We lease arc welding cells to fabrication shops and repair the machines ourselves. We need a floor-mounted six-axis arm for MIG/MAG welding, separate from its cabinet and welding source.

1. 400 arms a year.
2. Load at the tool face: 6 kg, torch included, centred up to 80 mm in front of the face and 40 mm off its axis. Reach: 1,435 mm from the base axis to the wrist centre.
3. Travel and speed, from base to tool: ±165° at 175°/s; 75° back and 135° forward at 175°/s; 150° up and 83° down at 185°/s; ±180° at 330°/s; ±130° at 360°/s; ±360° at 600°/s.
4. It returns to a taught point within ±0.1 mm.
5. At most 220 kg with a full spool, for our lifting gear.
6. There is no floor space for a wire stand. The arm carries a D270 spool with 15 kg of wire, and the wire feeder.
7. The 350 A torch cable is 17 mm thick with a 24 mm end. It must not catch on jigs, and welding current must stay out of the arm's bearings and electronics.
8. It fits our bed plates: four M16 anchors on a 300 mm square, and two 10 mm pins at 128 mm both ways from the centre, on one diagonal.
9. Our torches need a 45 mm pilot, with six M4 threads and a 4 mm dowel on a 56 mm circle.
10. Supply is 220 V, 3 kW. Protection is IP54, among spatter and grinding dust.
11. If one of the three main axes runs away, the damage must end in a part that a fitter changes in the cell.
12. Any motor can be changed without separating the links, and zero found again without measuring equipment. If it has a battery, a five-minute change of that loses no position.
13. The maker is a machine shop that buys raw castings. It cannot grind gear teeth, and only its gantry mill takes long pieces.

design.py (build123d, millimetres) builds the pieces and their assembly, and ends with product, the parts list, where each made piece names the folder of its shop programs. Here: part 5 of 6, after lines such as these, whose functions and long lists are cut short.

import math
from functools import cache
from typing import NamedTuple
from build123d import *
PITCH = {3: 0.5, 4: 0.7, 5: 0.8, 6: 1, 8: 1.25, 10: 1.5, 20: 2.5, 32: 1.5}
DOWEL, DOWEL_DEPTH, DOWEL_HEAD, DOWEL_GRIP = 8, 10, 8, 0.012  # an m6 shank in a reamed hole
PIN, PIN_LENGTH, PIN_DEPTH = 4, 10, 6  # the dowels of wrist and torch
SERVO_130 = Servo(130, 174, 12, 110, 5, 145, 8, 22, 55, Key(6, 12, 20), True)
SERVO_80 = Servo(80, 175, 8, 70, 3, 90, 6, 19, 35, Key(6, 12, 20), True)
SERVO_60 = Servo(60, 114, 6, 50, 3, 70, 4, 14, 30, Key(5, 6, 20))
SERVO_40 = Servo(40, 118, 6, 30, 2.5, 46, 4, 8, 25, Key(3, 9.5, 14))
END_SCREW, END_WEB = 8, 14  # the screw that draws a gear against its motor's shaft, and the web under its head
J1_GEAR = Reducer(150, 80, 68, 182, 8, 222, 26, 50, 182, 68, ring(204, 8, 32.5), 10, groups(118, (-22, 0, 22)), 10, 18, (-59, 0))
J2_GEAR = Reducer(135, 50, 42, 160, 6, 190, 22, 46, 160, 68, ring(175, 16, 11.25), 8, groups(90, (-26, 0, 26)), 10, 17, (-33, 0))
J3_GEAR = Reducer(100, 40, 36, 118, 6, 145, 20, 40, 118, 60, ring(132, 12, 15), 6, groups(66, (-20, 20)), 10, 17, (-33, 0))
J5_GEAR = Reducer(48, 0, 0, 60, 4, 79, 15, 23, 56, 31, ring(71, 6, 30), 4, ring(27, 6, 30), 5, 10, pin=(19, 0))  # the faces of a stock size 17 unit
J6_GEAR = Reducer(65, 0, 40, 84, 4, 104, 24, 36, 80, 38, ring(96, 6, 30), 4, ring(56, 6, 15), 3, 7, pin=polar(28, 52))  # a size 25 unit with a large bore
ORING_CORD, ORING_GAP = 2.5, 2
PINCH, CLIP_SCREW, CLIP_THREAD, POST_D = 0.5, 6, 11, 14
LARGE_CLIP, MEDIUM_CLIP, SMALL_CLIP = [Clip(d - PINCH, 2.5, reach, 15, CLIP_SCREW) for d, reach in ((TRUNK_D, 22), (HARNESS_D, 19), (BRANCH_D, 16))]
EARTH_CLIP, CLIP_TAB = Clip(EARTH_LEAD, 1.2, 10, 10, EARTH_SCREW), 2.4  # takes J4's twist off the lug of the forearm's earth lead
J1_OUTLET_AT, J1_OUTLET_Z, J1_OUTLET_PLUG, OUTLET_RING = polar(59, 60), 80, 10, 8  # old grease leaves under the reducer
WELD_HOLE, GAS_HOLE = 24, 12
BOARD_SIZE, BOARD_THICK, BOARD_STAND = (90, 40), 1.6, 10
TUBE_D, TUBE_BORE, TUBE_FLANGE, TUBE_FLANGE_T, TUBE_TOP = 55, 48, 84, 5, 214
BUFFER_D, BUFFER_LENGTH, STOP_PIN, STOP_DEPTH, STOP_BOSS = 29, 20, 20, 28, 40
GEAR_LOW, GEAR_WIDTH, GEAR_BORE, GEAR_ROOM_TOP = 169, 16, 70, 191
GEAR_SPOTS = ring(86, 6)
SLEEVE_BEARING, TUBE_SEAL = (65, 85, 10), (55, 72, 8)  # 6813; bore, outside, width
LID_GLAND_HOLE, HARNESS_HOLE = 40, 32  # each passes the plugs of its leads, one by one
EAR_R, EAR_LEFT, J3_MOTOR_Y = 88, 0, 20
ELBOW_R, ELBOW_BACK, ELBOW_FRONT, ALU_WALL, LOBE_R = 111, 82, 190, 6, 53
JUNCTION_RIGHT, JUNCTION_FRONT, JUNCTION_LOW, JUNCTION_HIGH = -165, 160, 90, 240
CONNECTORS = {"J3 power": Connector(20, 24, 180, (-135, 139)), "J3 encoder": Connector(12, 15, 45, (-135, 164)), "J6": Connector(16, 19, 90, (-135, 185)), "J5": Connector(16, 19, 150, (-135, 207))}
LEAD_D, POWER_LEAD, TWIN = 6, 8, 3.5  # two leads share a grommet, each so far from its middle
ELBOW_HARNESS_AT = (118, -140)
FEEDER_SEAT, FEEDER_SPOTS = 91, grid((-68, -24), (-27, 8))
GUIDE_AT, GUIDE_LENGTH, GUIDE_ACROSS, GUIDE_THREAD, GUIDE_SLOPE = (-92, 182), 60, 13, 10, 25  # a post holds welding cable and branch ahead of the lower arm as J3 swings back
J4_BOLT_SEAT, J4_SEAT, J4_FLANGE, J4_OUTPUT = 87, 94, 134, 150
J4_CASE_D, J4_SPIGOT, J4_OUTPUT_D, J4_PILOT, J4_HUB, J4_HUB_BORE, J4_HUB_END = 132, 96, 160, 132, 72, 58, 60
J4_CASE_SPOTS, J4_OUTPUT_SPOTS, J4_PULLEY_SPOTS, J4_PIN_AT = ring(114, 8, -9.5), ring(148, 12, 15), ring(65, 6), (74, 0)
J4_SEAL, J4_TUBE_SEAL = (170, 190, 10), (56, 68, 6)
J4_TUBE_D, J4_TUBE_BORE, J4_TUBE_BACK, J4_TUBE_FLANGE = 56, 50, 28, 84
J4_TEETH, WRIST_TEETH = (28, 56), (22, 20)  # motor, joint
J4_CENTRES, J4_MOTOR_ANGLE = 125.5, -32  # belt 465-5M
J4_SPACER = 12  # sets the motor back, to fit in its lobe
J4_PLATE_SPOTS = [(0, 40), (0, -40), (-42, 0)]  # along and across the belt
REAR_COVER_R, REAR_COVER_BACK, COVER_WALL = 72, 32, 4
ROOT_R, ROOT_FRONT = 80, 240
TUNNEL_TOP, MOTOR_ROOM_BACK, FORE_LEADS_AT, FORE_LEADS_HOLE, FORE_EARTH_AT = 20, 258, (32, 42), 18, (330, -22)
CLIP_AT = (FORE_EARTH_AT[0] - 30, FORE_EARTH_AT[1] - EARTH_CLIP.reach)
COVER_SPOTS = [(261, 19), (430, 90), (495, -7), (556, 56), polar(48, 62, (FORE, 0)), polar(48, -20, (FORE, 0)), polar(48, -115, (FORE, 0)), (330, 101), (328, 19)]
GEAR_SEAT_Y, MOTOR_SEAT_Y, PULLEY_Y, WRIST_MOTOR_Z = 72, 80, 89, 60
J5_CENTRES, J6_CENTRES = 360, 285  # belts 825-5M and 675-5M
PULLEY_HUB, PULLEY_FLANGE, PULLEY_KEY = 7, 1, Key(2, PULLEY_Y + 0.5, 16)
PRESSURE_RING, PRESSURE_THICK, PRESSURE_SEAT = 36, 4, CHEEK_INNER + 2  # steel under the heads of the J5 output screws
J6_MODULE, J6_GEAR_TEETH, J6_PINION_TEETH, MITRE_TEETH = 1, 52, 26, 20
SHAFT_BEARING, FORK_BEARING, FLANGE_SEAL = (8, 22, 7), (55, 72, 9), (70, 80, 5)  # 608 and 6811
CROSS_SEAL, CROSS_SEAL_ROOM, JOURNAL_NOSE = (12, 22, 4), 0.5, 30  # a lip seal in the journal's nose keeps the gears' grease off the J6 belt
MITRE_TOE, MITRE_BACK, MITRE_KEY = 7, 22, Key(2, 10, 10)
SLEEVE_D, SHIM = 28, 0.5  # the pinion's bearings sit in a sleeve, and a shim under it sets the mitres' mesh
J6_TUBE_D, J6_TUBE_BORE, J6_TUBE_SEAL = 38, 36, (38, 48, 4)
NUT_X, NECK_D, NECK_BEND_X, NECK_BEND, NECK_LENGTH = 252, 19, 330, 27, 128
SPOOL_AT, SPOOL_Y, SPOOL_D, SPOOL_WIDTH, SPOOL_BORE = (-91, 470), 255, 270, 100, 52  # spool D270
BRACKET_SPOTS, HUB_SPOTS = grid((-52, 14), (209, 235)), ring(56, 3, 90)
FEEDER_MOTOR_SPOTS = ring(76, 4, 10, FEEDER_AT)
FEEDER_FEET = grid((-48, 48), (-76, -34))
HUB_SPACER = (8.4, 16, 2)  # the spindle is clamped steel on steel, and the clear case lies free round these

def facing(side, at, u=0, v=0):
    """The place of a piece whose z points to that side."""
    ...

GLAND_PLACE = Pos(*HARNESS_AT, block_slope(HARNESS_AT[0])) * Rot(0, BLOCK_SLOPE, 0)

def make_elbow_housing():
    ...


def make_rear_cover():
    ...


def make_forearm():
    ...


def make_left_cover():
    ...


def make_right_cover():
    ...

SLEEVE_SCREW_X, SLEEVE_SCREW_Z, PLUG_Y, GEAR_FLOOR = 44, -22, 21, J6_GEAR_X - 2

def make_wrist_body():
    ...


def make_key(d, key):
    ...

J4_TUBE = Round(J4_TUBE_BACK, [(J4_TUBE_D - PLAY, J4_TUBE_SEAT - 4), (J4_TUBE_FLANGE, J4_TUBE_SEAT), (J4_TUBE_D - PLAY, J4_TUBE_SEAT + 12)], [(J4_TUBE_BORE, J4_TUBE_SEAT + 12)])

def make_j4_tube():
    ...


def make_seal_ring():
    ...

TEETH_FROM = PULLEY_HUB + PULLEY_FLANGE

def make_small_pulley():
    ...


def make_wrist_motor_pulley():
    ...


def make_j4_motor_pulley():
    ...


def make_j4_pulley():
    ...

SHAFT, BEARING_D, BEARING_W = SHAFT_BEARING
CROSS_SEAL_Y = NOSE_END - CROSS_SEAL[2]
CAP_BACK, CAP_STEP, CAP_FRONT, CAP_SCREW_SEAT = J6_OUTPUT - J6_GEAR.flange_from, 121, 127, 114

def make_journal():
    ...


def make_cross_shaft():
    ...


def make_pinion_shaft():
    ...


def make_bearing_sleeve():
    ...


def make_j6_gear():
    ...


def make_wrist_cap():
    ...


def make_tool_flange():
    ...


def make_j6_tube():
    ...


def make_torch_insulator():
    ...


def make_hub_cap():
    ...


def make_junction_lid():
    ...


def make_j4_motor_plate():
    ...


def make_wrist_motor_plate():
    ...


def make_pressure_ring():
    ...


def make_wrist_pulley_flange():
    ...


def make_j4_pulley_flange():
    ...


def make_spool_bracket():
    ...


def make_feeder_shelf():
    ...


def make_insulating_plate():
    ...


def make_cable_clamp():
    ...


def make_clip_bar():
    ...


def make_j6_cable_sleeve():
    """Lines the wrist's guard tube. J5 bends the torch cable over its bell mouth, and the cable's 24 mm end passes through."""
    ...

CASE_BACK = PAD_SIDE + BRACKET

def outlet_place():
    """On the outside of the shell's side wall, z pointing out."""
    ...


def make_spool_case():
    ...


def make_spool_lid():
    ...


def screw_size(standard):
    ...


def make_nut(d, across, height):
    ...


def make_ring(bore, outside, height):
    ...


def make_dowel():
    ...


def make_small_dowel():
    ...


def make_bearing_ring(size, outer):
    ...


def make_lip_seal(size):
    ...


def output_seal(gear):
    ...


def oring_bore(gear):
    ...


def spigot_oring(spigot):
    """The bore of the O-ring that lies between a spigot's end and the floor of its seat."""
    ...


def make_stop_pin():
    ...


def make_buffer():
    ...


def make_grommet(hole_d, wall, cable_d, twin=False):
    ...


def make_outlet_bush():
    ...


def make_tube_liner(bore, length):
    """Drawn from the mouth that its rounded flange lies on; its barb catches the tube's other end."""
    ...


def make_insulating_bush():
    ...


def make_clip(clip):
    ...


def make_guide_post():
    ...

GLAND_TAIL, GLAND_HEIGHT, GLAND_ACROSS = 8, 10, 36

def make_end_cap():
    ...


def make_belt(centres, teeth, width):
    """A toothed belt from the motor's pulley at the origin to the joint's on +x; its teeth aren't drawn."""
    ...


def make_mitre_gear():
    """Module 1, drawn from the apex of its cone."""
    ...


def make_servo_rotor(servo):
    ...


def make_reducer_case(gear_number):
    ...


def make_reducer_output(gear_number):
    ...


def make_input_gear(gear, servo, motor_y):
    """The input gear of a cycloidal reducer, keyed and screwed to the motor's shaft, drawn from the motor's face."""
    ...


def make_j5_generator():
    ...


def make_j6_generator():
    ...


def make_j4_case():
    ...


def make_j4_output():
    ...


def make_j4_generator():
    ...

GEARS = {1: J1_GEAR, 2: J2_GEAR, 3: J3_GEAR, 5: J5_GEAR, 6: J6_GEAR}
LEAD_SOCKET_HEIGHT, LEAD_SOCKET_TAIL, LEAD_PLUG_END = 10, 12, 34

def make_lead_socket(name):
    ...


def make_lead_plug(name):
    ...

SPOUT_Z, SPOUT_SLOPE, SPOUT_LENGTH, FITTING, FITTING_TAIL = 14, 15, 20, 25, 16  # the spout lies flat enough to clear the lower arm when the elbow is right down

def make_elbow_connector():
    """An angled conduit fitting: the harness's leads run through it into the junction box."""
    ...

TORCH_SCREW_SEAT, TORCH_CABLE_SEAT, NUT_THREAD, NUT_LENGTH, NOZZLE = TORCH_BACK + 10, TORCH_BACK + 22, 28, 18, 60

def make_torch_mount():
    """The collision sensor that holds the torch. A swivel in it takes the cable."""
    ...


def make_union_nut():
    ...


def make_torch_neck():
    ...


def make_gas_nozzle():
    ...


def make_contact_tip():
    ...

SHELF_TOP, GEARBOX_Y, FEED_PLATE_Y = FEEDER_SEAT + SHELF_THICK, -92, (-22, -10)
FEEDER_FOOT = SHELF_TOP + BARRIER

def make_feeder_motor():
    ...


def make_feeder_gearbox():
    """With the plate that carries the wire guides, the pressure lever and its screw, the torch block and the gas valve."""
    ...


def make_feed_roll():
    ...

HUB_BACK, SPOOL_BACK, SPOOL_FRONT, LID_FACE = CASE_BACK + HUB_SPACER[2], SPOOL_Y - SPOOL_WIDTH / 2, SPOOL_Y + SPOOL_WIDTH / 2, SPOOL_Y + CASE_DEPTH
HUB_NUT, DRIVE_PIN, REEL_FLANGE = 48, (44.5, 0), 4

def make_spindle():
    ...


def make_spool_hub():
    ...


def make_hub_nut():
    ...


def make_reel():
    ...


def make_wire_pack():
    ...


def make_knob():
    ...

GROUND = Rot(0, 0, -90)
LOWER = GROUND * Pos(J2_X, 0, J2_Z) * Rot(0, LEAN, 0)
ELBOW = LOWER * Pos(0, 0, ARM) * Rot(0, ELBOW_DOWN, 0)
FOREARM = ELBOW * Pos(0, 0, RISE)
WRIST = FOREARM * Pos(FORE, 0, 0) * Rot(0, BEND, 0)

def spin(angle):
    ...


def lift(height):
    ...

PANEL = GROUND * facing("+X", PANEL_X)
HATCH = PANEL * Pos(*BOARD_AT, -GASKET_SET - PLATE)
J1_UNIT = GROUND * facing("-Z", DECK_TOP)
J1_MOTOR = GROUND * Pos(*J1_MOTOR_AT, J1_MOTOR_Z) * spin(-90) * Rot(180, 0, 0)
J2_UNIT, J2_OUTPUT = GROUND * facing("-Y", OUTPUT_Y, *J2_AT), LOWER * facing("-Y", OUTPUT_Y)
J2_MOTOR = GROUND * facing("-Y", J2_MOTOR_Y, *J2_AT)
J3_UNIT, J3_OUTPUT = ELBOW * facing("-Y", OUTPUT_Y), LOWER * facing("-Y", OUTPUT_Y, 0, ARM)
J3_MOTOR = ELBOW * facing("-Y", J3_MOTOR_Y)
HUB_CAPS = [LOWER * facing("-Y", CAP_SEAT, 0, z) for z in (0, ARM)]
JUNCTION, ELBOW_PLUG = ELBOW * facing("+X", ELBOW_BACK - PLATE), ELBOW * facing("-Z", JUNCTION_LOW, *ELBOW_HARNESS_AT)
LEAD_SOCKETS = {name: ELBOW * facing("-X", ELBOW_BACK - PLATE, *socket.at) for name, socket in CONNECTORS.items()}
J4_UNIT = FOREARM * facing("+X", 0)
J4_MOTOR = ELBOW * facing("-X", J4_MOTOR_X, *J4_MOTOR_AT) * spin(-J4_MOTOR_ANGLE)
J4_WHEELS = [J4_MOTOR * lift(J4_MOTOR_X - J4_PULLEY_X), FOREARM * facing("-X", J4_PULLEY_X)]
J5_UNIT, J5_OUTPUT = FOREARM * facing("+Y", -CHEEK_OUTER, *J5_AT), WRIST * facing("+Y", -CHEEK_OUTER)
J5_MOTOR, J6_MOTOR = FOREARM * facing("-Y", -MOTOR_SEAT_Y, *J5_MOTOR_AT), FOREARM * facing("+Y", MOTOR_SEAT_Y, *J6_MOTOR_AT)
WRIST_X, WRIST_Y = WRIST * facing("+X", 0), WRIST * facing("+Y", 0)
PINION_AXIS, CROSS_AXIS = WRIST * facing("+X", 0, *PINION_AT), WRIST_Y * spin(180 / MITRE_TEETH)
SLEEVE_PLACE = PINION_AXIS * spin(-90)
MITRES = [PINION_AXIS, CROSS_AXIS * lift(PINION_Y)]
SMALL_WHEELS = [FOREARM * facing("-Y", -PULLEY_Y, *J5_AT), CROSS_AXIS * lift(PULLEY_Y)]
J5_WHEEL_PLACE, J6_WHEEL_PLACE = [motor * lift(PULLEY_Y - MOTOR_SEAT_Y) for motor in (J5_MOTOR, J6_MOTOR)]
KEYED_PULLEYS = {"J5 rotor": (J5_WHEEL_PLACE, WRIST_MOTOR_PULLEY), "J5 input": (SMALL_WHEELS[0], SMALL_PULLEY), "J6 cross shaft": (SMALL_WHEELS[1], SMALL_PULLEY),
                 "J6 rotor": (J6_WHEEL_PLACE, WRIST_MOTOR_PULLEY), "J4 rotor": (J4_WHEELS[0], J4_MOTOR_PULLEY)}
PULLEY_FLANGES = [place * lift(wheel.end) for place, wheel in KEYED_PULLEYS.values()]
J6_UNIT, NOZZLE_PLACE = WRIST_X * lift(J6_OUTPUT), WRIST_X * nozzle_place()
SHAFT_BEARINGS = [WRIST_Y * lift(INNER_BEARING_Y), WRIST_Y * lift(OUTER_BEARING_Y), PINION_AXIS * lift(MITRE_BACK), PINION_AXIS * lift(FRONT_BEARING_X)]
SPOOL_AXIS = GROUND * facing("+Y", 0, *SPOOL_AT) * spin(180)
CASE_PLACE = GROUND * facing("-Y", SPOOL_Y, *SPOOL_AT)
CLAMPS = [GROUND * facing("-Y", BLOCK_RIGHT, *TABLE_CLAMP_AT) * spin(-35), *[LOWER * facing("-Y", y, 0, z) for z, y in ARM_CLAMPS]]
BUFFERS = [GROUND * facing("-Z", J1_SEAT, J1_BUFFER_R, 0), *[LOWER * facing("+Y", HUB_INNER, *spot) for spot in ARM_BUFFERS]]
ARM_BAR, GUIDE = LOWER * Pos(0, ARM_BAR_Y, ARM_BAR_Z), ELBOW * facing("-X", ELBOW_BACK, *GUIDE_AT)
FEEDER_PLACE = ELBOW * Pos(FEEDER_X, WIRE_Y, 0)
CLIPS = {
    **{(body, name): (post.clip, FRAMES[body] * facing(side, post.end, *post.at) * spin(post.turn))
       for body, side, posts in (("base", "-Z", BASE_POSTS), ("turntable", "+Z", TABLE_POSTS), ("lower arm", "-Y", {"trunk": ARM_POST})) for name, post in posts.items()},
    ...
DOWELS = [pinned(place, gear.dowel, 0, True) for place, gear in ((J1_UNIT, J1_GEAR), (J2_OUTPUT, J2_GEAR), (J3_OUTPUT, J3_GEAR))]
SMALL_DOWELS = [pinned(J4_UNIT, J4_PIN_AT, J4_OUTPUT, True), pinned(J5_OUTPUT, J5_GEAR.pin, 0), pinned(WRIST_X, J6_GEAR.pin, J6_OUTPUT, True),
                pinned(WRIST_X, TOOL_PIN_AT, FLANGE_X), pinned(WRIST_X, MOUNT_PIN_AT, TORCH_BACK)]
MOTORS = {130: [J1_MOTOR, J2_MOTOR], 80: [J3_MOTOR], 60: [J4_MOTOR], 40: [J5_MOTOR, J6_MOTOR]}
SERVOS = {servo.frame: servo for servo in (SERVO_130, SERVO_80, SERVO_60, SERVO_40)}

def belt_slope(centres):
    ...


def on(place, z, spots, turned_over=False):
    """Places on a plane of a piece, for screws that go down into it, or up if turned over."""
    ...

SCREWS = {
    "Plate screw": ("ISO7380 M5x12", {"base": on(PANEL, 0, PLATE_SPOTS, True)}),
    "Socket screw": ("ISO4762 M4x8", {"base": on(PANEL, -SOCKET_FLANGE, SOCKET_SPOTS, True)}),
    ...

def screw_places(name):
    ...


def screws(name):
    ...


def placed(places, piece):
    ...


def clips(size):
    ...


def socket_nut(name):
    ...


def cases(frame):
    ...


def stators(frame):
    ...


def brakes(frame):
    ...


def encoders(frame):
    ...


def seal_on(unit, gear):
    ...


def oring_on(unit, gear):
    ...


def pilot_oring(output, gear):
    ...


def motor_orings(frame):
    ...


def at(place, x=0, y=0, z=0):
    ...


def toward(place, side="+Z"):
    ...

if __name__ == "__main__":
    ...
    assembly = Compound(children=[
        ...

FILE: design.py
        *placed(HUB_CAPS, make_hub_cap()),  # Hub cap
        *placed(DOWELS, make_dowel()),  # Dowel
        *placed(SMALL_DOWELS, make_small_dowel()),  # Small dowel
        *placed(BUFFERS, make_stop_pin()),  # Stop pin
        *placed(BUFFERS, make_buffer()),  # Buffer
        *placed(CLAMPS, make_cable_clamp()),  # Cable clamp
        ARM_BAR * make_clip_bar(),  # Clip bar-1
        GUIDE * make_guide_post(),  # Guide post-1
        *clips(LARGE_CLIP),  # Large clip
        *clips(MEDIUM_CLIP),  # Medium clip
        *clips(SMALL_CLIP),  # Small clip
        J3_UNIT * make_reducer_case(3),  # J3 reducer case-1
        J3_OUTPUT * make_reducer_output(3),  # J3 reducer output-1
        J3_MOTOR * make_input_gear(J3_GEAR, SERVO_80, J3_MOTOR_Y),  # J3 reducer input-1
        seal_on(J3_UNIT, J3_GEAR),  # J3 oil seal-1
        oring_on(J3_UNIT, J3_GEAR),  # J3 O-ring-1
        pilot_oring(J3_OUTPUT, J3_GEAR),  # J3 pilot O-ring-1
        *cases(80),  # Servo 80 case
        *stators(80),  # Servo 80 stator
        *brakes(80),  # Servo 80 brake
        *encoders(80),  # Servo 80 encoder
        J3_MOTOR * make_servo_rotor(SERVO_80),  # Servo 80 rotor-1
        *motor_orings(80),  # J3 motor O-ring
        ELBOW * make_elbow_housing(),  # Elbow housing-1
        ELBOW * make_rear_cover(),  # Rear cover-1
        JUNCTION * make_junction_lid(),  # Junction lid-1
        LEAD_SOCKETS["J3 power"] * make_lead_socket("J3 power"),  # J3 power socket-1
        LEAD_SOCKETS["J3 power"] * make_lead_plug("J3 power"),  # J3 power plug-1
        LEAD_SOCKETS["J3 encoder"] * make_lead_socket("J3 encoder"),  # J3 encoder socket-1
        LEAD_SOCKETS["J3 encoder"] * make_lead_plug("J3 encoder"),  # J3 encoder plug-1
        LEAD_SOCKETS["J6"] * make_lead_socket("J6"),  # J6 socket-1
        LEAD_SOCKETS["J6"] * make_lead_plug("J6"),  # J6 plug-1
        LEAD_SOCKETS["J5"] * make_lead_socket("J5"),  # J5 socket-1
        LEAD_SOCKETS["J5"] * make_lead_plug("J5"),  # J5 plug-1
        socket_nut("J3 power"),  # Power socket nut-1
        socket_nut("J3 encoder"),  # Encoder socket nut-1
        *[socket_nut(name) for name in ("J6", "J5")],  # Lead socket nut
        ELBOW_PLUG * make_elbow_connector(),  # Elbow connector-1
        ELBOW * Pos(*ELBOW_HARNESS_AT, JUNCTION_LOW + ALU_WALL) * make_nut(FITTING, 28, 5),  # Elbow connector nut-1
        J4_UNIT * make_j4_case(),  # J4 reducer case-1
        J4_UNIT * make_j4_output(),  # J4 reducer output-1
        J4_UNIT * make_j4_generator(),  # J4 reducer input-1
        J4_UNIT * lift(ELBOW_FRONT - J4_SEAL[2] - 1) * make_lip_seal(J4_SEAL),  # J4 oil seal-1
        FOREARM * facing("-X", REAR_COVER_BACK + J4_TUBE_SEAL[2]) * make_lip_seal(J4_TUBE_SEAL),  # J4 tube seal-1
        J4_UNIT * make_j4_tube(),  # J4 tube-1
        FOREARM * facing("-X", J4_TUBE_BACK) * make_tube_liner(J4_TUBE_BORE, J4_TUBE.outside[-1][1] - J4_TUBE_BACK),  # J4 cable sleeve-1
        J4_UNIT * make_seal_ring(),  # Seal ring-1
        *cases(60),  # Servo 60 case
        *stators(60),  # Servo 60 stator
        *brakes(60),  # Servo 60 brake
        *encoders(60),  # Servo 60 encoder
        J4_MOTOR * make_servo_rotor(SERVO_60),  # Servo 60 rotor-1
        J4_MOTOR * make_j4_motor_plate(),  # J4 motor plate-1
        *placed(on(J4_MOTOR, -J4_SPACER, J4_PLATE_SPOTS), make_ring(4.3, 10, J4_SPACER)),  # Motor spacer
        J4_WHEELS[0] * make_j4_motor_pulley(),  # J4 motor pulley-1
        PULLEY_FLANGES[4] * make_j4_pulley_flange(),  # J4 pulley flange-1
        J4_WHEELS[1] * make_j4_pulley(),  # J4 pulley-1

        J4_WHEELS[0] * lift(TEETH_FROM + 1) * spin(180) * make_belt(J4_CENTRES, J4_TEETH, 12),  # J4 belt-1
        FOREARM * make_forearm(),  # Forearm-1
        FOREARM * facing("+X", MOTOR_ROOM_BACK, *FORE_LEADS_AT) * make_grommet(FORE_LEADS_HOLE, MOTOR_ROOM_BACK - ROOT_FRONT + 4.3, LEAD_D, True),  # Forearm grommet-1
        FOREARM * facing("-Z", TUNNEL_TOP, *CLIP_AT) * make_clip(EARTH_CLIP),  # Lead clip-1
        FOREARM * make_right_cover(),  # Right cover-1
        FOREARM * make_left_cover(),  # Left cover-1
        *cases(40),  # Servo 40 case
        *stators(40),  # Servo 40 stator
        *brakes(40),  # Servo 40 brake
        *encoders(40),  # Servo 40 encoder
        *placed(MOTORS[40], make_servo_rotor(SERVO_40)),  # Servo 40 rotor
        *placed(MOTORS[40], make_wrist_motor_plate()),  # Wrist motor plate
        *placed(SMALL_WHEELS, make_small_pulley()),  # Small pulley
        *placed([J5_WHEEL_PLACE, J6_WHEEL_PLACE], make_wrist_motor_pulley()),  # Wrist motor pulley
        *placed(PULLEY_FLANGES[:4], make_wrist_pulley_flange()),  # Wrist pulley flange
        J5_WHEEL_PLACE * lift(TEETH_FROM + 0.5) * spin(-belt_slope(J5_CENTRES)) * make_belt(J5_CENTRES, WRIST_TEETH, 9),  # J5 belt-1
        J6_WHEEL_PLACE * lift(TEETH_FROM + 0.5) * spin(belt_slope(J6_CENTRES)) * make_belt(J6_CENTRES, WRIST_TEETH, 9),  # J6 belt-1
        J5_UNIT * make_reducer_case(5),  # J5 reducer case-1
        J5_OUTPUT * make_reducer_output(5),  # J5 reducer output-1
        J5_UNIT * make_j5_generator(),  # J5 reducer input-1
        WRIST * make_wrist_body(),  # Wrist body-1
        WRIST_Y * lift(-PRESSURE_SEAT) * make_pressure_ring(),  # Pressure ring-1
        WRIST_Y * lift(PLUG_Y) * make_end_cap(),  # End cap-1
        WRIST_Y * make_journal(),  # Journal-1
        WRIST_Y * lift(GEAR_SEAT_Y - FORK_BEARING[2]) * make_bearing_ring(FORK_BEARING, False),  # Fork bearing inner-1
        WRIST_Y * lift(GEAR_SEAT_Y - FORK_BEARING[2]) * make_bearing_ring(FORK_BEARING, True),  # Fork bearing outer-1
        *placed(SHAFT_BEARINGS, make_bearing_ring(SHAFT_BEARING, False)),  # Shaft bearing inner
        *placed(SHAFT_BEARINGS, make_bearing_ring(SHAFT_BEARING, True)),  # Shaft bearing outer
        CROSS_AXIS * make_cross_shaft(),  # Cross shaft-1
        WRIST_Y * lift(CROSS_SEAL_Y) * make_lip_seal(CROSS_SEAL),  # Cross shaft seal-1
        PINION_AXIS * make_pinion_shaft(),  # Pinion shaft-1
        SLEEVE_PLACE * make_bearing_sleeve(),  # Bearing sleeve-1
        PINION_AXIS * lift(MITRE_BACK - SHIM) * make_ring(20, SLEEVE_D - 0.1, SHIM),  # Shim-1
        *placed(MITRES, make_mitre_gear()),  # Mitre gear
        *placed(MITRES, make_key(SHAFT, MITRE_KEY)),  # Mitre key
        CROSS_AXIS * make_key(SHAFT, PULLEY_KEY),  # Pulley key-1
        J6_UNIT * make_reducer_case(6),  # J6 reducer case-1
        J6_UNIT * make_reducer_output(6),  # J6 reducer output-1
        J6_UNIT * make_j6_generator(),  # J6 reducer input-1
        WRIST_X * spin(180 / J6_GEAR_TEETH) * make_j6_gear(),  # J6 gear-1
        WRIST_X * make_wrist_cap(),  # Wrist cap-1
        WRIST_X * lift(CAP_FRONT - FLANGE_SEAL[2]) * make_lip_seal(FLANGE_SEAL),  # Flange seal-1
        WRIST_X * make_tool_flange(),  # Tool flange-1
        WRIST_X * make_j6_tube(),  # J6 tube-1
        J6_UNIT * make_lip_seal(J6_TUBE_SEAL),  # J6 tube seal-1
        WRIST_X * make_j6_cable_sleeve(),  # J6 cable sleeve-1
        WRIST_X * make_torch_insulator(),  # Torch insulator-1
        WRIST_X * make_torch_mount(),  # Torch mount-1
        WRIST_X * make_torch_neck(),  # Torch neck-1
        WRIST_X * make_union_nut(),  # Union nut-1
        NOZZLE_PLACE * make_contact_tip(),  # Contact tip-1
        NOZZLE_PLACE * make_gas_nozzle(),  # Gas nozzle-1
        ELBOW * lift(FEEDER_SEAT) * make_feeder_shelf(),  # Feeder shelf-1
        ELBOW * lift(SHELF_TOP) * make_insulating_plate(),  # Insulating plate-1
        *placed(on(FEEDER_PLACE, FEEDER_SEAT, FEEDER_FEET, True), make_insulating_bush()),  # Insulating bush
        FEEDER_PLACE * make_feeder_motor(),  # Feeder motor-1
        FEEDER_PLACE * make_feeder_gearbox(),  # Feeder gearbox-1
        FEEDER_PLACE * make_feed_roll(),  # Feed roll-1
        GROUND * facing("-Y", CASE_BACK) * make_spool_bracket(),  # Spool bracket-1
        CASE_PLACE * make_spool_case(),  # Spool case-1
        CASE_PLACE * outlet_place() * make_outlet_bush(),  # Outlet bush-1
        *placed(on(SPOOL_AXIS, CASE_BACK, HUB_SPOTS), make_ring(*HUB_SPACER)),  # Hub spacer
        SPOOL_AXIS * make_spindle(),  # Spindle-1
        SPOOL_AXIS * make_spool_hub(),  # Spool hub-1
        SPOOL_AXIS * make_reel(),  # Reel-1
        SPOOL_AXIS * lift(SPOOL_BACK + REEL_FLANGE) * make_wire_pack(),  # Wire pack-1
        SPOOL_AXIS * lift(SPOOL_FRONT) * make_hub_nut(),  # Hub nut-1
        SPOOL_AXIS * lift(SPOOL_Y) * make_spool_lid(),  # Spool lid-1
        SPOOL_AXIS * lift(LID_FACE) * make_knob(),  # Knob-1
        *screws("Plate screw"),  # Plate screw
        *screws("Socket screw"),  # Socket screw
        *screws("Earth screw"),  # Earth screw
        *screws("Link earth screw"),  # Link earth screw
        *screws("Bottom screw"),  # Bottom screw
        *screws("Outlet plug"),  # Outlet plug
        *screws("Deck plug"),  # Deck plug
        *screws("Forearm earth screw"),  # Forearm earth screw
        *screws("Clip screw"),  # Clip screw
        *screws("Harness clip screw"),  # Harness clip screw
        *screws("Clip bar screw"),  # Clip bar screw
        *screws("Guide clip screw"),  # Guide clip screw
        *screws("Hatch screw"),  # Hatch screw
        *screws("Board screw"),  # Board screw
        *screws("J1 output bolt"),  # J1 output bolt
        *screws("Cable tube screw"),  # Cable tube screw
        *screws("J1 case bolt"),  # J1 case bolt
        *screws("Centre gear screw"),  # Centre gear screw
        *screws("Pinion screw"),  # Pinion screw
        *screws("Large motor screw"),  # Large motor screw
        *screws("Lid screw"),  # Lid screw
        *screws("J2 case bolt"),  # J2 case bolt
        *screws("J2 output bolt"),  # J2 output bolt
        *screws("J3 output bolt"),  # J3 output bolt
        *screws("Cap screw"),  # Cap screw
        *screws("J3 case bolt"),  # J3 case bolt
        *screws("J3 motor screw"),  # J3 motor screw
        *screws("Grease plug"),  # Grease plug
        *screws("J4 case bolt"),  # J4 case bolt
        *screws("J4 output screw"),  # J4 output screw
        *screws("J4 tube screw"),  # J4 tube screw
        *screws("J4 pulley screw"),  # J4 pulley screw
        *screws("J4 motor screw"),  # J4 motor screw
        *screws("Wrist motor screw"),  # Wrist motor screw
        *screws("J4 plate screw"),  # J4 plate screw
        *screws("Wrist plate screw"),  # Wrist plate screw
        *screws("Rear cover screw"),  # Rear cover screw
        *screws("Junction screw"),  # Junction screw
        *screws("Cover screw"),  # Cover screw
        *screws("J5 case screw"),  # J5 case screw
        *screws("J5 output screw"),  # J5 output screw
        *screws("Journal screw"),  # Journal screw
        *screws("J6 case screw"),  # J6 case screw
        *screws("J6 output screw"),  # J6 output screw
        *screws("Bell mouth screw"),  # Bell mouth screw
        *screws("Insulator screw"),  # Insulator screw
        *screws("Torch screw"),  # Torch screw
        *screws("Sleeve screw"),  # Sleeve screw
        *screws("Pulley screw"),  # Pulley screw
        *screws("Feeder motor screw"),  # Feeder motor screw
        *screws("Shelf screw"),  # Shelf screw
        *screws("Feeder screw"),  # Feeder screw
        *screws("Bracket screw"),  # Bracket screw
        *screws("Hub screw"),  # Hub screw
        *screws("Clamp screw"),  # Clamp screw
    ])

    RED, BLACK = "#c8141e paint", "#121212 paint"
    IRON, ALLOY, STEEL, BAR = "ductile iron", "aluminium A356", "mild steel S235", "aluminium 6061-T6"
    MADE = {
        "Base": (IRON, BLACK), "Turntable": (IRON, RED), "Lower arm": (ALLOY, RED), "Elbow housing": (ALLOY, RED), "Rear cover": (ALLOY, RED),
        "Forearm": (ALLOY, RED), "Right cover": (ALLOY, BLACK), "Left cover": (ALLOY, BLACK), "Wrist body": (ALLOY, RED),
        "Connector plate": (STEEL, BLACK), "Plate gasket": ("rubber NBR", "black rubber"), "Battery hatch": (STEEL, BLACK), "Hatch gasket": ("rubber NBR", "black rubber"),
        "Bottom cover": (STEEL, BLACK), "Bottom gasket": ("rubber NBR", "black rubber"), "Turntable lid": (STEEL, RED), "Hub cap": (STEEL, RED), "Junction lid": (STEEL, RED),
        "J4 motor plate": (STEEL, "zinc steel"), "Wrist motor plate": (STEEL, "zinc steel"), "Spool bracket": (STEEL, BLACK), "Feeder shelf": (STEEL, "zinc steel"), "Cable clamp": ("steel DC01", "zinc steel"),
        "Cable tube": (STEEL, "blackened steel"), "J4 tube": (STEEL, "blackened steel"), "Centre gear": ("alloy steel 42CrMo4", "steel"), "J1 pinion": ("alloy steel 42CrMo4", "steel"),
        "Small pulley": (BAR, "aluminium"), "Wrist motor pulley": (BAR, "aluminium"), "J4 motor pulley": (BAR, "aluminium"), "J4 pulley": (BAR, "aluminium"),
        "Journal": ("steel C45", "steel"), "Cross shaft": ("alloy steel 42CrMo4", "steel"), "Pinion shaft": ("alloy steel 42CrMo4", "steel"), "Bearing sleeve": ("steel C45", "steel"),
        "J6 gear": ("alloy steel 42CrMo4", "steel"), "Wrist cap": (BAR, RED), "Tool flange": ("steel C45", "blackened steel"), "Torch insulator": ("phenolic laminate", "black plastic"),
        "Seal ring": ("steel C45", "steel"), "Pressure ring": (STEEL, "zinc steel"), "J6 tube": ("steel C45", "blackened steel"), "Insulating plate": ("phenolic laminate", "grey plastic"),
        "Spool case": ("PC", "clear"), "Spool lid": ("PC", "clear"), "Battery board": ("FR4", "green"),
        "Wrist pulley flange": ("steel DC01", "zinc steel"), "J4 pulley flange": ("steel DC01", "zinc steel"), "J2 pressure plate": ("steel C45", "blackened steel"), "J3 pressure plate": ("steel C45", "blackened steel"),
        "J6 cable sleeve": ("PA12", "black plastic"), "Clip bar": (BAR, "aluminium"),
    }
    STAKED = ("Small pulley", "Wrist motor pulley", "J4 motor pulley")

    def bought(name, finish, grams, material="steel", threads=()):
        return {"bought": name, "finish": finish, "material": material, "grams": grams, **({"threads": list(threads)} if threads else {})}

    def thread(d, start, end, male=False, pitch=None):
        return {"male": male, "d": d, "pitch": pitch or PITCH[d], "from": list(start), "to": list(end)}

    def tapped(d, spots, start, end):
        return [thread(d, (*spot, start), (*spot, end)) for spot in spots]

    def fine(d, start, end, male=False):
        return [thread(d, (0, 0, start), (0, 0, end), male, 1.5)]

    def servo_parts(frame, name, grams):
        looks = {"case": ("#101010 paint", "aluminium"), "stator": ("copper", "copper"), "rotor": ("steel", "steel"), "brake": ("blackened steel", "steel"), "encoder": ("green plastic", "plastic")}
        end = SERVOS[frame].shaft_length
        threads = lambda part: tapped(END_SCREW, [(0, 0)], end, end - 19) if part == "rotor" and SERVOS[frame].end_screw else ()
        return {f"Servo {frame} {part}": bought(f"AC servo motor {name}, with 24 V brake and absolute encoder", finish, g, material, threads(part)) for (part, (finish, material)), g in zip(looks.items(), grams)}

    def reducer_parts(axis, name, grams, case=(), output=(), drive=()):
        return {f"J{axis} reducer {part}": bought(name, "steel", g, threads=threads) for part, g, threads in zip(("case", "output", "input"), grams, (case, output, drive))}

    def output_threads(gear):
        return tapped(gear.output_screw, gear.output_spots, 0, -gear.thread)

    def lip_seal(size, grams, finish="black rubber"):
        return bought("radial lip seal {} x {} x {}".format(*size), finish, grams, "rubber NBR")

    def parallel_key(key, grams):
        return bought(f"parallel key DIN 6885 A {key.width} x {key.width} x {key.length}", "steel", grams)

    def connector_parts(name, rating, grams):
        d, sold_as = CONNECTORS[name].thread, f"circular socket and plug {rating}, keys {CONNECTORS[name].code} degrees apart"
        return {f"{name} socket": bought(sold_as, "black plastic", grams, "plastic", fine(d, 0, -LEAD_SOCKET_TAIL, True)), f"{name} plug": bought(sold_as, "black plastic", grams, "plastic")}

    def lock_nut(name, grams):
        return bought(f"lock nut M{CONNECTORS[name].thread} x 1.5", "brass", grams, "brass", fine(CONNECTORS[name].thread, 0, 4))

    def oring(bore):
        return {"bought": f"ORING {bore}x{ORING_CORD}"}

    # The stops lie beyond the controller's limits. A runaway bends the pin's soft shank, at 22 to 36 kN, within 3 degrees; the lugs bear over twice that, and the pin is changed.
    STOP = "stop pin M20 x 28 with 16 mm shank, grade 5.6, with bonded polyurethane buffer 29 x 20"
    HYBRID = "M16 hybrid, 3 poles and earth 320 V 8 A, 8 signal poles 2 A"
    FEEDER = "wire feeder with 24 V 80 W disc motor and 24 V gas valve"
    TORCH = "air-cooled robot MIG torch 350 A, 27 degree neck"
    HUB = "wire spool hub with drag brake"
    SPOOL = "welding wire ER70S-6 1.2 mm on spool D270, 15 kg"
    BOUGHT = {
        **servo_parts(130, "220 V 1.8 kW 5.7 N m, 3000 rpm rated and 4000 top", (2300, 2700, 1500, 850, 150)),
        **servo_parts(80, "220 V 750 W 2.4 N m, 3000 rpm rated and 5000 top", (950, 1150, 620, 400, 80)),
        **servo_parts(60, "220 V 400 W 1.27 N m, 3000 rpm rated and 6000 top", (640, 400, 350, 160, 50)),
        **servo_parts(40, "220 V 150 W 0.48 N m, 3000 rpm rated and 6000 top", (310, 180, 150, 90, 30)),
        **reducer_parts(1, "hollow cycloidal reducer size 50, 32.54:1", (6700, 6600, 1300), output=output_threads(J1_GEAR), drive=tapped(6, GEAR_SPOTS, GEAR_LOW, GEAR_LOW - 11)),
        **reducer_parts(2, "cycloidal reducer size 60, 121:1", (3900, 5000, 400), output=output_threads(J2_GEAR)),
        **reducer_parts(3, "cycloidal reducer size 25, 105:1", (1900, 2500, 300), output=output_threads(J3_GEAR)),
        **reducer_parts(4, "hollow strain wave reducer size 40, 50:1", (1700, 1000, 900), case=tapped(6, J4_CASE_SPOTS, J4_SEAT, J4_SEAT + 15), drive=tapped(3, J4_PULLEY_SPOTS, J4_HUB_END, J4_HUB_END + 8)),
        **reducer_parts(5, "strain wave reducer size 17, 80:1", (370, 230, 100), output=output_threads(J5_GEAR)),
        **reducer_parts(6, "hollow strain wave reducer size 25 with 40 mm bore, 30:1", (680, 290, 300), output=output_threads(J6_GEAR)),
        **{f"J{axis} oil seal": lip_seal(output_seal(GEARS[axis]), grams) for axis, grams in ((1, 45), (2, 40), (3, 30))},
        **{f"J{axis} O-ring": oring(oring_bore(GEARS[axis])) for axis in (1, 2, 3)},
        **{f"J{axis} pilot O-ring": oring(spigot_oring(GEARS[axis].pilot)) for axis in (2, 3)}, "Outlet O-ring": oring(OUTLET_RING),
        "Tube O-ring": oring(TUBE_D), "Pilot O-ring": oring(spigot_oring(J1_GEAR.pilot)), "Large motor O-ring": oring(spigot_oring(SERVO_130.spigot)), "J3 motor O-ring": oring(spigot_oring(SERVO_80.spigot)),
        "Tube seal": lip_seal(TUBE_SEAL, 18), "J4 oil seal": lip_seal(J4_SEAL, 70, "#8a1218 rubber"), "J4 tube seal": lip_seal(J4_TUBE_SEAL, 10), "Flange seal": lip_seal(FLANGE_SEAL, 8),
        "J1 cable sleeve": bought("snap-in nylon cable sleeve 48 x 46", "white plastic", 22, "PA6"),
        "J4 cable sleeve": bought("snap-in nylon cable sleeve 50 x 48", "black plastic", 23, "PA6"),
        "J6 tube seal": lip_seal(J6_TUBE_SEAL, 4), "Cross shaft seal": lip_seal(CROSS_SEAL, 2),
        "Shim": bought("shim ring DIN 988, 20 x 28, 0.3 to 0.7 thick as measured", "steel", 1),
        "Motor spacer": bought("steel spacer 4.3 x 10 x 12", "zinc steel", 6), "Hub spacer": bought("steel spacer 8.4 x 16 x 2", "zinc steel", 2),
        "End cap": bought("sealing end cap 37 x 7", "#c8141e rubber", 11, "rubber NBR"),
        "Sleeve bearing inner": bought("ball bearing 6813", "steel", 50), "Sleeve bearing outer": bought("ball bearing 6813", "steel", 80),
        "Fork bearing inner": bought("sealed ball bearing 6811", "steel", 30), "Fork bearing outer": bought("sealed ball bearing 6811", "steel", 53),
        "Shaft bearing inner": {"bought": "BEARING 608"}, "Shaft bearing outer": {"bought": "BEARING 608"},
        "Mitre gear": bought("hardened mitre gear, module 1, 20 teeth, bore 8 P7 with keyway", "blackened steel", 14),
        "Mitre key": parallel_key(MITRE_KEY, 0.3), "Pulley key": parallel_key(PULLEY_KEY, 0.5),
        "J4 belt": bought("toothed belt HTD 465-5M-12", "black rubber", 22, "rubber"),
        "J5 belt": bought("toothed belt HTD 825-5M-9", "black rubber", 29, "rubber"),
        "J6 belt": bought("toothed belt HTD 675-5M-9", "black rubber", 24, "rubber"),
        "Dowel": bought(f"hardened diamond locating pin {DOWEL} x {DOWEL_DEPTH + DOWEL_HEAD}, shank m6", "steel", 6),
        "Small dowel": bought(f"hardened diamond locating pin {PIN} x {PIN_LENGTH}, shank m6", "steel", 1),
        "Stop pin": bought(STOP, "blackened steel", 115, threads=[thread(STOP_PIN, (0, 0, 0), (0, 0, -STOP_DEPTH), True)]), "Buffer": bought(STOP, "black rubber", 8, "TPU"),
        "Insulating bush": bought("insulating shoulder bush M6", "black plastic", 2, "phenolic laminate"),
        "Standoff": {"bought": f"STANDOFF M3x{BOARD_STAND}"}, "Earth nut": {"bought": "ISO4032 M6"},
        "Arm socket": bought("keyed modular connector size 16B, 400 V 16 A, with signal and gas modules", "grey paint", 260, "aluminium"),
        "Turntable socket": bought("keyed modular connector size 10B, 400 V 40 A, with signal modules", "grey paint", 200, "aluminium"),
        "Welding socket": bought("welding panel socket 35-50, 400 A", "black plastic", 110, "brass", fine(WELD_HOLE, 0, -24, True)),
        "Welding socket nut": bought("lock nut M24 x 1.5", "brass", 14, "brass", fine(WELD_HOLE, 0, 6)),
        "Gas coupling": bought("bulkhead push-in gas coupling M12", "brass", 25, "brass", fine(GAS_HOLE, 0, -16, True)),
        "Gas coupling nut": bought("lock nut M12 x 1.5", "brass", 4, "brass", fine(GAS_HOLE, 0, 4)),
        "Lead hood": bought("split angled grommet 40 for four cables", "black rubber", 18, "rubber"),
        "Elbow connector": bought("split angled conduit fitting M25", "black plastic", 25, "plastic", fine(FITTING, 0, -FITTING_TAIL, True)),
        "Elbow connector nut": bought("lock nut M25 x 1.5", "brass", 9, "brass", fine(FITTING, 0, 5)),
        **connector_parts("J3 power", "M20 for power, 3 poles and earth 630 V 20 A, 2 poles for the brake", 28), **connector_parts("J3 encoder", "M12 for signals, 8 poles 30 V 2 A", 9),
        **connector_parts("J5", HYBRID, 15), **connector_parts("J6", HYBRID, 15),
        "Power socket nut": lock_nut("J3 power", 6), "Encoder socket nut": lock_nut("J3 encoder", 3), "Lead socket nut": lock_nut("J5", 4),
        "Harness gland": bought("split strain-relief cable gland M32 x 1.5", "#a01018 plastic", 12, "PA6", fine(HARNESS_HOLE, 0, -GLAND_TAIL, True)),
        **{name: bought(f"rubber-lined P-clip cable clamp DIN 3016, {clip.bore + PINCH:g} x {clip.width}", "blackened steel", grams)
           for name, clip, grams in (("Large clip", LARGE_CLIP, 18), ("Medium clip", MEDIUM_CLIP, 15), ("Small clip", SMALL_CLIP, 12))},
        "Guide post": bought(f"hexagon spacer M6 x {GUIDE_LENGTH}, male and female, {GUIDE_ACROSS} across flats", "blackened steel", 68,
                             threads=[thread(CLIP_SCREW, (0, 0, 0), (0, 0, -GUIDE_THREAD), True), *tapped(CLIP_SCREW, [(0, 0)], GUIDE_LENGTH, GUIDE_LENGTH - GUIDE_THREAD)]),
        "Welding cable grommet": bought("split cable grommet 20", "black rubber", 2, "rubber"),
        "Forearm grommet": bought("split twin cable grommet 18, long", "black rubber", 7, "rubber"), "Lead clip": bought("P-clip cable clamp 4", "black plastic", 1, "PA6"),
        "Outlet bush": bought("snap-in angled wire conduit bush 14", "grey plastic", 6, "TPU"),
        "Torch mount": bought("torch mount with swivel for current and gas, and 24 V collision switch", "#101010 plastic", 850, "aluminium", fine(NUT_THREAD, NUT_X, NUT_X + 11, True)),
        "Union nut": bought(TORCH, "brass", 70, "brass", fine(NUT_THREAD, NUT_X, NUT_X + 14)),
        "Torch neck": bought(TORCH, "stainless steel", 330, "copper"), "Contact tip": bought(TORCH, "copper", 10, "copper"), "Gas nozzle": bought(TORCH, "#707070 paint", 55, "copper"),
        "Feeder motor": bought(FEEDER, "brass", 1900), "Feed roll": bought(FEEDER, "steel", 140),
        "Feeder gearbox": bought(FEEDER, "chrome", 2200, "aluminium",
                                 tapped(6, FEEDER_FEET, FEEDER_FOOT, FEEDER_FOOT + 12) + [thread(5, (x, GEARBOX_Y, z), (x, GEARBOX_Y + 14, z)) for x, z in FEEDER_MOTOR_SPOTS]),
        "Spindle": bought(HUB, "blackened steel", 560, threads=[*tapped(8, HUB_SPOTS, HUB_BACK, HUB_BACK + 9), thread(10, (0, 0, LID_FACE), (0, 0, LID_FACE + 12), True)]),
        "Spool hub": bought(HUB, "black plastic", 260, "plastic", fine(HUB_NUT, SPOOL_FRONT - 1, SPOOL_FRONT + 11, True)),
        "Hub nut": bought("spool hub nut M48", "black plastic", 30, "plastic", fine(HUB_NUT, 0, 10)),
        "Reel": bought(SPOOL, "#34302e plastic", 620, "plastic"), "Wire pack": bought(SPOOL, "copper", 15000),
        "Knob": bought("star knob M10", "black plastic", 30, "plastic", tapped(10, [(0, 0)], 0, 14)),
        **{name: {"bought": standard} for name, (standard, _) in SCREWS.items()},
        "Feeder motor screw": {"bought": SCREWS["Feeder motor screw"][0], "finish": "brass"},
    }

    def one(*names):
        return [name if name[-1].isdigit() and "-" in name[-3:] else f"{name}-1" for name in names]

    def many(name, *numbers):
        return [f"{name}-{n}" for n in numbers]

    def stator_side(frame, n=1):
        return [f"Servo {frame} {part}-{n}" for part in ("case", "stator", "brake", "encoder")]

    def motor(frame, n=1):
        return [*stator_side(frame, n), f"Servo {frame} rotor-{n}"]

    def reducer(axis):
        return one(*[f"J{axis} reducer {part}" for part in ("case", "output", "input")])

    def bearing(n):
        return many("Shaft bearing inner", n) + many("Shaft bearing outer", n)

    SOCKET_NUTS = one("Power socket nut", "Encoder socket nut") + many("Lead socket nut", 1, 2)
    BODIES = {
        "base": one("Base", "J1 reducer output", "Cable tube", "J1 cable sleeve", "Tube O-ring", "Pilot O-ring", "Outlet O-ring", "Dowel", "Large clip", "Medium clip", "Small clip"),
        "turntable": one("Turntable", "J1 reducer case", "J1 oil seal", "J1 O-ring", "Sleeve bearing outer", "Tube seal", "Turntable lid", "Lead hood", "Earth nut-2", "Harness gland",
                         "Welding cable grommet", "J2 reducer case", "J2 oil seal", "J2 O-ring", "Stop pin", "Buffer", "Cable clamp", "Spool bracket", "Spool case", "Outlet bush", "Spindle", "Spool lid", "Knob")
        + one("Large clip-2", "Medium clip-2", "Small clip-2") + many("Large motor O-ring", 1, 2) + many("Hub spacer", 1, 2, 3) + stator_side(130, 1) + stator_side(130, 2),
        "J1 input": one("J1 reducer input", "Centre gear", "Sleeve bearing inner"),
        "J1 rotor": one("Servo 130 rotor-1", "J1 pinion"),
        "lower arm": one("Lower arm", "J2 reducer output", "J3 reducer output", "J2 pilot O-ring", "J3 pilot O-ring")
        + many("J2 pressure plate", 1, 2, 3) + many("J3 pressure plate", 1, 2, 3) + one("Clip bar-1", "Large clip-3", "Medium clip-3", "Small clip-3")
        + many("Hub cap", 1, 2) + many("Dowel", 2, 3) + many("Stop pin", 2, 3) + many("Buffer", 2, 3) + many("Cable clamp", 2, 3),
        "J2 rotor": one("Servo 130 rotor-2", "J2 reducer input"),
        "elbow": one("Elbow housing", "J3 reducer case", "J3 oil seal", "J3 O-ring", "Rear cover", "Junction lid", "Elbow connector", "Elbow connector nut", "J4 reducer case", "J4 oil seal", "J4 tube seal",
                     "J3 motor O-ring", "Earth nut-3", "J4 motor plate", "J4 belt", "Feeder shelf", "Insulating plate", "Feeder motor", "Feeder gearbox")
        + [f"{name} {part}-1" for name in CONNECTORS for part in ("socket", "plug")] + SOCKET_NUTS + one("Guide post", "Small clip-4", "Small clip-5")
        + many("Insulating bush", 1, 2, 3, 4) + many("Motor spacer", 1, 2, 3) + stator_side(80) + stator_side(60),
        "J3 rotor": one("Servo 80 rotor", "J3 reducer input"),
        "forearm": one("Forearm", "Seal ring", "J4 reducer output", "Small dowel-1", "J4 tube", "J4 cable sleeve", "Forearm grommet", "Lead clip", "Right cover", "Left cover", "J5 belt", "J6 belt", "J5 reducer case", "Fork bearing outer")
        + many("Wrist motor plate", 1, 2) + stator_side(40, 1) + stator_side(40, 2),
        "J4 input": one("J4 reducer input", "J4 pulley"),
        "J4 rotor": one("Servo 60 rotor", "J4 motor pulley", "J4 pulley flange"),
        "wrist": one("Wrist body", "J5 reducer output", "Small dowel-2", "Pressure ring", "End cap", "Journal", "Fork bearing inner", "Bearing sleeve", "Shim", "J6 reducer case", "Wrist cap", "Flange seal",
                     "J6 tube", "J6 cable sleeve", "Cross shaft seal") + many("Shaft bearing outer", 1, 2, 3, 4),
        "J5 input": one("J5 reducer input", "Small pulley-1", "Wrist pulley flange-2"),
        "J5 rotor": one("Servo 40 rotor-1", "Wrist motor pulley-1", "Wrist pulley flange-1"),
        "flange": one("Tool flange", "J6 reducer output", "J6 tube seal", "Torch insulator", "Torch mount", "Torch neck", "Union nut", "Contact tip", "Gas nozzle") + many("Small dowel", 3, 4, 5),
        "J6 input": one("J6 reducer input", "J6 gear"),
        "J6 pinion": one("Pinion shaft", "Mitre gear-1", "Mitre key-1") + many("Shaft bearing inner", 3, 4),
        "J6 cross shaft": one("Cross shaft", "Mitre gear-2", "Mitre key-2", "Pulley key", "Small pulley-2", "Wrist pulley flange-3") + many("Shaft bearing inner", 1, 2),
        "J6 rotor": one("Servo 40 rotor-2", "Wrist motor pulley-2", "Wrist pulley flange-4"),
        "spool": one("Spool hub", "Reel", "Wire pack", "Hub nut"),
        "feed roll": one("Feed roll"),
    }
    for screw_name, (_, on_bodies) in SCREWS.items():
        for number, body_name in enumerate((b for b, places in on_bodies.items() for _ in places), 1):
            BODIES[body_name].append(f"{screw_name}-{number}")

    def hinge(name, fixed, moves, place, side="+Z", limits=None, drawn=0):
        """limits count from the upright pose; drawn is where the joint stands."""
        joint = {"name": name, "type": "hinge", "on": fixed, "moves": moves, "at": list(place.position), "axis": list(toward(place, side))}
        return {**joint, "range": [limit - drawn for limit in limits]} if limits else joint

    def put(copies, place=GROUND, side="+Z", travel=0):
        return {"put": copies, "from": list(toward(place, side)), "travel": travel} if travel else {"put": copies}

    def slid(copies, place, *moves):
        """Put in along several straight moves, given from its place outward."""
        return {"put": copies, "path": [list(at(place, *move) - place.position) for move in moves]}

    def drive_in(name, first=1, count=None):
        places = screw_places(name)
        numbers = range(first, first + (count or len(places) - first + 1))
        return put(many(name, *numbers), places[first - 1], "+Z", screw_size(SCREWS[name][0])[1] + 40)

    def group(name, *steps):
        return {"group": name, "steps": list(steps)}

    def wound(belt):
        # An endless belt is slipped over the flanges while the motor's plate is still loose, and tensioned by sliding that back
        return {"put": one(belt), "in_place": "wound"}

    def stop(n):
        return put(many("Stop pin", n) + many("Buffer", n), BUFFERS[n - 1], "+Z", STOP_DEPTH + 12)

    def sealed_reducer(axis, unit, parts):
        return [put(reducer(axis)[:parts]), put(one(f"J{axis} oil seal"), unit, "+Z", 20), put(one(f"J{axis} O-ring"), unit, "-Z", 60)]

    FLANGED = list(zip(one("Wrist motor pulley-1", "Small pulley-1", "Small pulley-2", "Wrist motor pulley-2", "J4 motor pulley"), many("Wrist pulley flange", 1, 2, 3, 4) + one("J4 pulley flange")))

    def pulley_on(n):
        place, _ = list(KEYED_PULLEYS.values())[n - 1]
        return [put([f"@pulley {n}"], place, "+Z", 30), drive_in("Pulley screw", 2 * n - 1, 1), drive_in("Pulley screw", 2 * n, 1)]

    def belt_motor(name, frame, n, place, plate_copy, screw, first, count, wheel):
        return group(name, put(motor(frame, n)), put(one(plate_copy), place, "+Z", 35), drive_in(screw, first, count), *pulley_on(wheel))

    ORDER = [
        group("J1 drive", *sealed_reducer(1, J1_UNIT, 3), put(one("Centre gear"), GROUND, "+Z", 40), drive_in("Centre gear screw")),
        group("turntable", put(one("Turntable")), put(one("Tube seal"), GROUND, "-Z", 80), put(one("Sleeve bearing inner", "Sleeve bearing outer"), GROUND, "-Z", 70),
              put(["@J1 drive"], GROUND, "-Z", 70), drive_in("J1 case bolt"), stop(1), drive_in("Grease plug", 1, 1), drive_in("Link earth screw", 2, 1)),
        group("J1 motor", put(motor(130, 1)), put(one("J1 pinion"), J1_MOTOR, "+Z", 55), drive_in("Pinion screw", 1, 1)),
        group("J2 motor", put(motor(130, 2)), put(one("J2 reducer input"), J2_MOTOR, "+Z", 55), drive_in("Pinion screw", 2, 1)),
        group("J3 motor", put(motor(80)), put(one("J3 reducer input"), J3_MOTOR, "+Z", 35), drive_in("Pinion screw", 3, 1)),
        group("J2 drive", *sealed_reducer(2, J2_UNIT, 2), put(one("J2 pilot O-ring"), J2_UNIT, "+Z", 15)),
        group("J3 drive", *sealed_reducer(3, J3_UNIT, 2), put(one("J3 pilot O-ring"), J3_UNIT, "+Z", 15)),
        group("lower arm", put(one("Lower arm")), put(many("Dowel", 2, 3), LOWER, "+Y", 20), stop(2), stop(3), drive_in("Grease plug", 4, 2), drive_in("Link earth screw", 3, 1)),
        group("elbow", put(one("Elbow housing")), put(one("Elbow connector"), ELBOW, "-Z", 25), slid(one("Elbow connector nut"), ELBOW, (0, 0, 40), (0, 5, 0), (-60, 0, 0)),
              put(["@J3 drive"], J3_UNIT, "+Z", 90), drive_in("J3 case bolt"), drive_in("Grease plug", 3, 1), drive_in("Link earth screw", 4, 1), put(one("J4 oil seal"), ELBOW, "+X", 20)),
        group("cross shaft", put(one("Cross shaft")), put(bearing(2), WRIST, "-Y", 50), put(one("Journal"), WRIST, "-Y", 50), put(bearing(1), WRIST, "-Y", 30),
              slid(one("Mitre key-2"), CROSS_AXIS, (3, 0, 0), (0, 0, -20)), put(one("Mitre gear-2"), WRIST, "-Y", 20), put(one("Cross shaft seal"), WRIST, "+Y", 30)),
        group("pinion shaft", put(one("Bearing sleeve")), put(bearing(4), WRIST, "+X", 15), put(one("Pinion shaft"), WRIST, "+X", 65), put(bearing(3), WRIST, "-X", 30),
              put(one("Shim"), WRIST, "-X", 20), put(one("Mitre key-1"), PINION_AXIS, "+X", 20), put(one("Mitre gear-1"), WRIST, "-X", 20)),
        group("J6 drive", put(reducer(6)), put(one("J6 gear"), WRIST, "-X", 15)),

        group("flange", put(one("Tool flange")), put(one("J6 tube seal"), WRIST, "-X", 15), put(one("Small dowel-3"), WRIST, "-X", 15), put(one("Small dowel-4"), WRIST, "+X", 15)),
        group("wrist", put(one("Wrist body")), put(one("J6 tube"), WRIST, "+X", 70), drive_in("Grease plug", 6, 2)),
        *[group(f"pulley {n}", put([wheel]), put([flange], PULLEY_FLANGES[n - 1], "+Z", 10)) for n, (wheel, flange) in enumerate(FLANGED, 1)],
        belt_motor("J4 motor", 60, 1, J4_MOTOR, "J4 motor plate", "J4 motor screw", 1, 4, 5),
        belt_motor("J5 motor", 40, 1, J5_MOTOR, "Wrist motor plate-1", "Wrist motor screw", 1, 2, 1),
        belt_motor("J6 motor", 40, 2, J6_MOTOR, "Wrist motor plate-2", "Wrist motor screw", 3, 2, 4),
        group("J5 drive", put(reducer(5)), put(one("Small dowel-2"), WRIST, "+Y", 15), *pulley_on(2)),
        group("journal", put(["@cross shaft"]), put(one("Pulley key"), CROSS_AXIS, "+X", 35), *pulley_on(3)),
        group("forearm", put(one("Forearm")), slid(one("Forearm grommet"), FOREARM, (33, 0, 0), (0, 0, 18), (0, 90, 0)), drive_in("Forearm earth screw"),
              put(one("Lead clip"), FOREARM, "-Z", 90), drive_in("Clip screw"),
              put(one("Seal ring"), FOREARM, "-X", 50), put(one("Small dowel-1"), FOREARM, "-X", 15),
              put(["@wrist"], WRIST, "+X", 130), put(["@J5 drive"], FOREARM, "-Y", 50), drive_in("J5 case screw"), put(one("Pressure ring"), WRIST, "+Y", 150),
              put(many("J5 output screw", *range(1, 7)), WRIST, "+Y", 170), slid(one("End cap"), WRIST, (0, -12, 0), (0, 0, 90)),
              put(one("Fork bearing inner", "Fork bearing outer"), WRIST, "+Y", 35), put(["@journal"], WRIST, "+Y", 60), drive_in("Journal screw"),
              put(["@pinion shaft"], WRIST, "+X", 120), drive_in("Sleeve screw"), put(["@J6 drive"], WRIST, "+X", 60), put(one("Wrist cap"), WRIST, "+X", 35), drive_in("J6 case screw"),
              put(one("Flange seal"), WRIST, "+X", 15), put(["@flange"], WRIST, "+X", 90), drive_in("J6 output screw"), put(one("J6 cable sleeve"), WRIST, "-X", 90), drive_in("Bell mouth screw"),
              put(["@J5 motor"], J5_MOTOR, "+Z", 145), wound("J5 belt"), drive_in("Wrist plate screw", 1, 3), put(["@J6 motor"], J6_MOTOR, "+Z", 145), wound("J6 belt"), drive_in("Wrist plate screw", 4, 3),
              put(one("Right cover"), FOREARM, "-Y", 25), drive_in("Cover screw", 1, len(COVER_SPOTS)), put(one("Left cover"), FOREARM, "+Y", 25), drive_in("Cover screw", len(COVER_SPOTS) + 1),
              put(one("J4 tube"), FOREARM, "-X", 30), drive_in("J4 tube screw"), put(one("J4 cable sleeve"), FOREARM, "-X", 150), put(reducer(4), FOREARM, "-X", 140), drive_in("J4 output screw")),
        group("panel", put(one("Connector plate")), put(one("Arm socket", "Turntable socket"), PANEL, "-Z", 30), drive_in("Socket screw"),
              put(one("Welding socket", "Gas coupling"), PANEL, "-Z", 30), drive_in("Earth screw", 1, 1), put(one("Welding socket nut", "Gas coupling nut", "Earth nut"), PANEL, "+Z", 30),
              put(one("Plate gasket"), PANEL, "+Z", 30)),
        group("hatch", put(one("Battery hatch")), put(many("Standoff", 1, 2, 3, 4), HATCH, "-Z", 15), put(one("Hatch gasket"), HATCH, "+Z", 15), put(one("Battery board"), HATCH, "+Z", 20), drive_in("Board screw")),
        group("junction", put(one("Junction lid")), drive_in("Earth screw", 3, 1), put(one("Earth nut-3"), JUNCTION, "+Z", 20),
              *[put(one(f"{name} socket", f"{name} plug"), JUNCTION, "-Z", 20) for name in CONNECTORS], put(SOCKET_NUTS, JUNCTION, "+Z", 20)),
        group("lid", put(one("Turntable lid")), put(one("Lead hood"), GROUND, "+Z", 20), drive_in("Earth screw", 2, 1), put(one("Earth nut-2"), GROUND, "-Z", 20)),
        group("feeder", put(one("Feeder motor", "Feeder gearbox", "Feed roll")), drive_in("Feeder motor screw"), put(one("Insulating plate"), ELBOW, "-Z", 15),
              put(one("Feeder shelf"), ELBOW, "-Z", 30), put(many("Insulating bush", 1, 2, 3, 4), ELBOW, "-Z", 15), drive_in("Feeder screw")),
        group("spool seat", put(one("Spool bracket")), put(one("Spool case"), GROUND, "+Y", 20), put(one("Outlet bush"), CASE_PLACE * outlet_place(), "+Z", 20),
              put(many("Hub spacer", 1, 2, 3), GROUND, "+Y", 80), put(one("Spindle", "Spool hub"), GROUND, "+Y", 80), drive_in("Hub screw")),
        put(one("Base")), drive_in("Outlet plug"), drive_in("Deck plug"), drive_in("Link earth screw", 1, 1),
        put(one("Dowel"), GROUND, "+Z", 80), put(one("Pilot O-ring", "Outlet O-ring"), GROUND, "+Z", 70), put(["@turntable"], GROUND, "+Z", 70), drive_in("J1 output bolt"),
        group("cable tube", put(one("Cable tube")), put(one("Tube O-ring"), GROUND, "+Z", 150), put(one("J1 cable sleeve"), GROUND, "+Z", 160)), put(["@cable tube"], GROUND, "-Z", 220), drive_in("Cable tube screw"),
        put(one("Large clip-1", "Medium clip-1", "Small clip-1"), GROUND, "-Z", 60), drive_in("Harness clip screw", 1, 3),
        put(one("Bottom gasket"), GROUND, "-Z", 15), put(one("Bottom cover"), GROUND, "-Z", 15), drive_in("Bottom screw"),
        put(one("Large motor O-ring-1"), GROUND, "+Z", 320), put(["@J1 motor"], GROUND, "+Z", 320), drive_in("Large motor screw", 1, 4),
        put(["@J2 drive"], J2_UNIT, "+Z", 100), drive_in("J2 case bolt"), put(["@lower arm"], LOWER, "-Y", 40), put(many("J2 pressure plate", 1, 2, 3), LOWER, "-Y", 140), drive_in("J2 output bolt"),
        drive_in("Grease plug", 2, 1), put(one("Large motor O-ring-2"), J2_MOTOR, "-Z", 20), put(["@J2 motor"], J2_MOTOR, "-Z", 90), drive_in("Large motor screw", 5, 4),
        put(["@elbow"], LOWER, "+Y", 40), put(many("J3 pressure plate", 1, 2, 3), LOWER, "-Y", 140), drive_in("J3 output bolt"), put(many("Hub cap", 1, 2), LOWER, "-Y", 130), drive_in("Cap screw"),
        put(one("J3 motor O-ring"), J3_MOTOR, "-Z", 20), put(["@J3 motor"], J3_MOTOR, "-Z", 80), drive_in("J3 motor screw"),
        put(["@forearm"], ELBOW, "+X", 180), drive_in("J4 case bolt"), put(one("J4 pulley"), ELBOW, "-X", 45), drive_in("J4 pulley screw"),
        put(many("Motor spacer", 1, 2, 3), J4_MOTOR, "+Z", 20), put(["@J4 motor"], J4_MOTOR, "+Z", 120),
        wound("J4 belt"), drive_in("J4 plate screw"), put(one("Rear cover"), ELBOW, "-X", 62), drive_in("Rear cover screw"), put(one("J4 tube seal"), ELBOW, "-X", 20),
        put(["@junction"], ELBOW, "-X", 20), drive_in("Junction screw"),
        slid(one("Medium clip-2"), GROUND, (0, 0, 10), (-25, 0, 0), (0, 0, 80)), slid(one("Large clip-2"), GROUND, (0, -12, 0), (0, 0, 50)),
        put(one("Small clip-2"), GROUND, "+Z", 110), put(many("Harness clip screw", 4, 5, 6), GROUND, "+Z", 120),
        slid(one("Large clip-3"), LOWER, (0, -5, 0), (0, 0, -60), (0, -100, 0)), put(one("Harness clip screw-7"), LOWER, "-Y", 100),
        group("arm clips", put(one("Clip bar-1")), put(one("Medium clip-3", "Small clip-3"), LOWER, "-Y", 15), drive_in("Harness clip screw", 8, 2)),
        slid(["@arm clips"], LOWER, (0, 0, 80), (0, -120, 0)), drive_in("Clip bar screw", 1, 2),
        put(one("Guide post"), ELBOW, "-X", 20), put(one("Small clip-4"), ELBOW, "-X", 25), put(one("Small clip-5"), CLIPS["elbow", "branch"][1], "-Y", 25), drive_in("Guide clip screw"),
        put(one("Harness gland"), GROUND * GLAND_PLACE, "+Z", 15), put(one("Welding cable grommet"), GROUND, "-X", 15), put(["@lid"], GROUND, "+Z", 25), drive_in("Lid screw"),
        put(["@panel"], PANEL, "-Z", 35), drive_in("Plate screw"), put(["@hatch"], PANEL, "-Z", 40), drive_in("Hatch screw"),
        put(["@feeder"], ELBOW, "+Z", 40), drive_in("Shelf screw"),
        put(one("Cable clamp"), GROUND, "-Y", 20), drive_in("Clamp screw", 1, 2), put(many("Cable clamp", 2, 3), LOWER, "-Y", 20), drive_in("Clamp screw", 3, 4),
        put(["@spool seat"], GROUND, "+Y", 30), drive_in("Bracket screw"), put(one("Reel", "Wire pack"), GROUND, "+Y", 140), put(one("Hub nut"), GROUND, "+Y", 40),
        put(one("Spool lid"), GROUND, "+Y", 90), put(one("Knob"), GROUND, "+Y", 20),
        put(one("Torch insulator"), WRIST, "+X", 15), drive_in("Insulator screw"), put(one("Small dowel-5"), WRIST, "+X", 15),
        put(one("Torch mount"), WRIST, "+X", 15), put(many("Torch screw", 1, 2, 3, 4), WRIST, "+X", 140),
        put(one("Torch neck", "Union nut", "Contact tip", "Gas nozzle"), WRIST, "+X", 30),
    ]

    def unit(follows, drive, ratio, axis):
        return {"follows": follows, "drive": drive, "ratio": ratio, "between": one(f"J{axis} reducer input", f"J{axis} reducer output"), "unit": True}
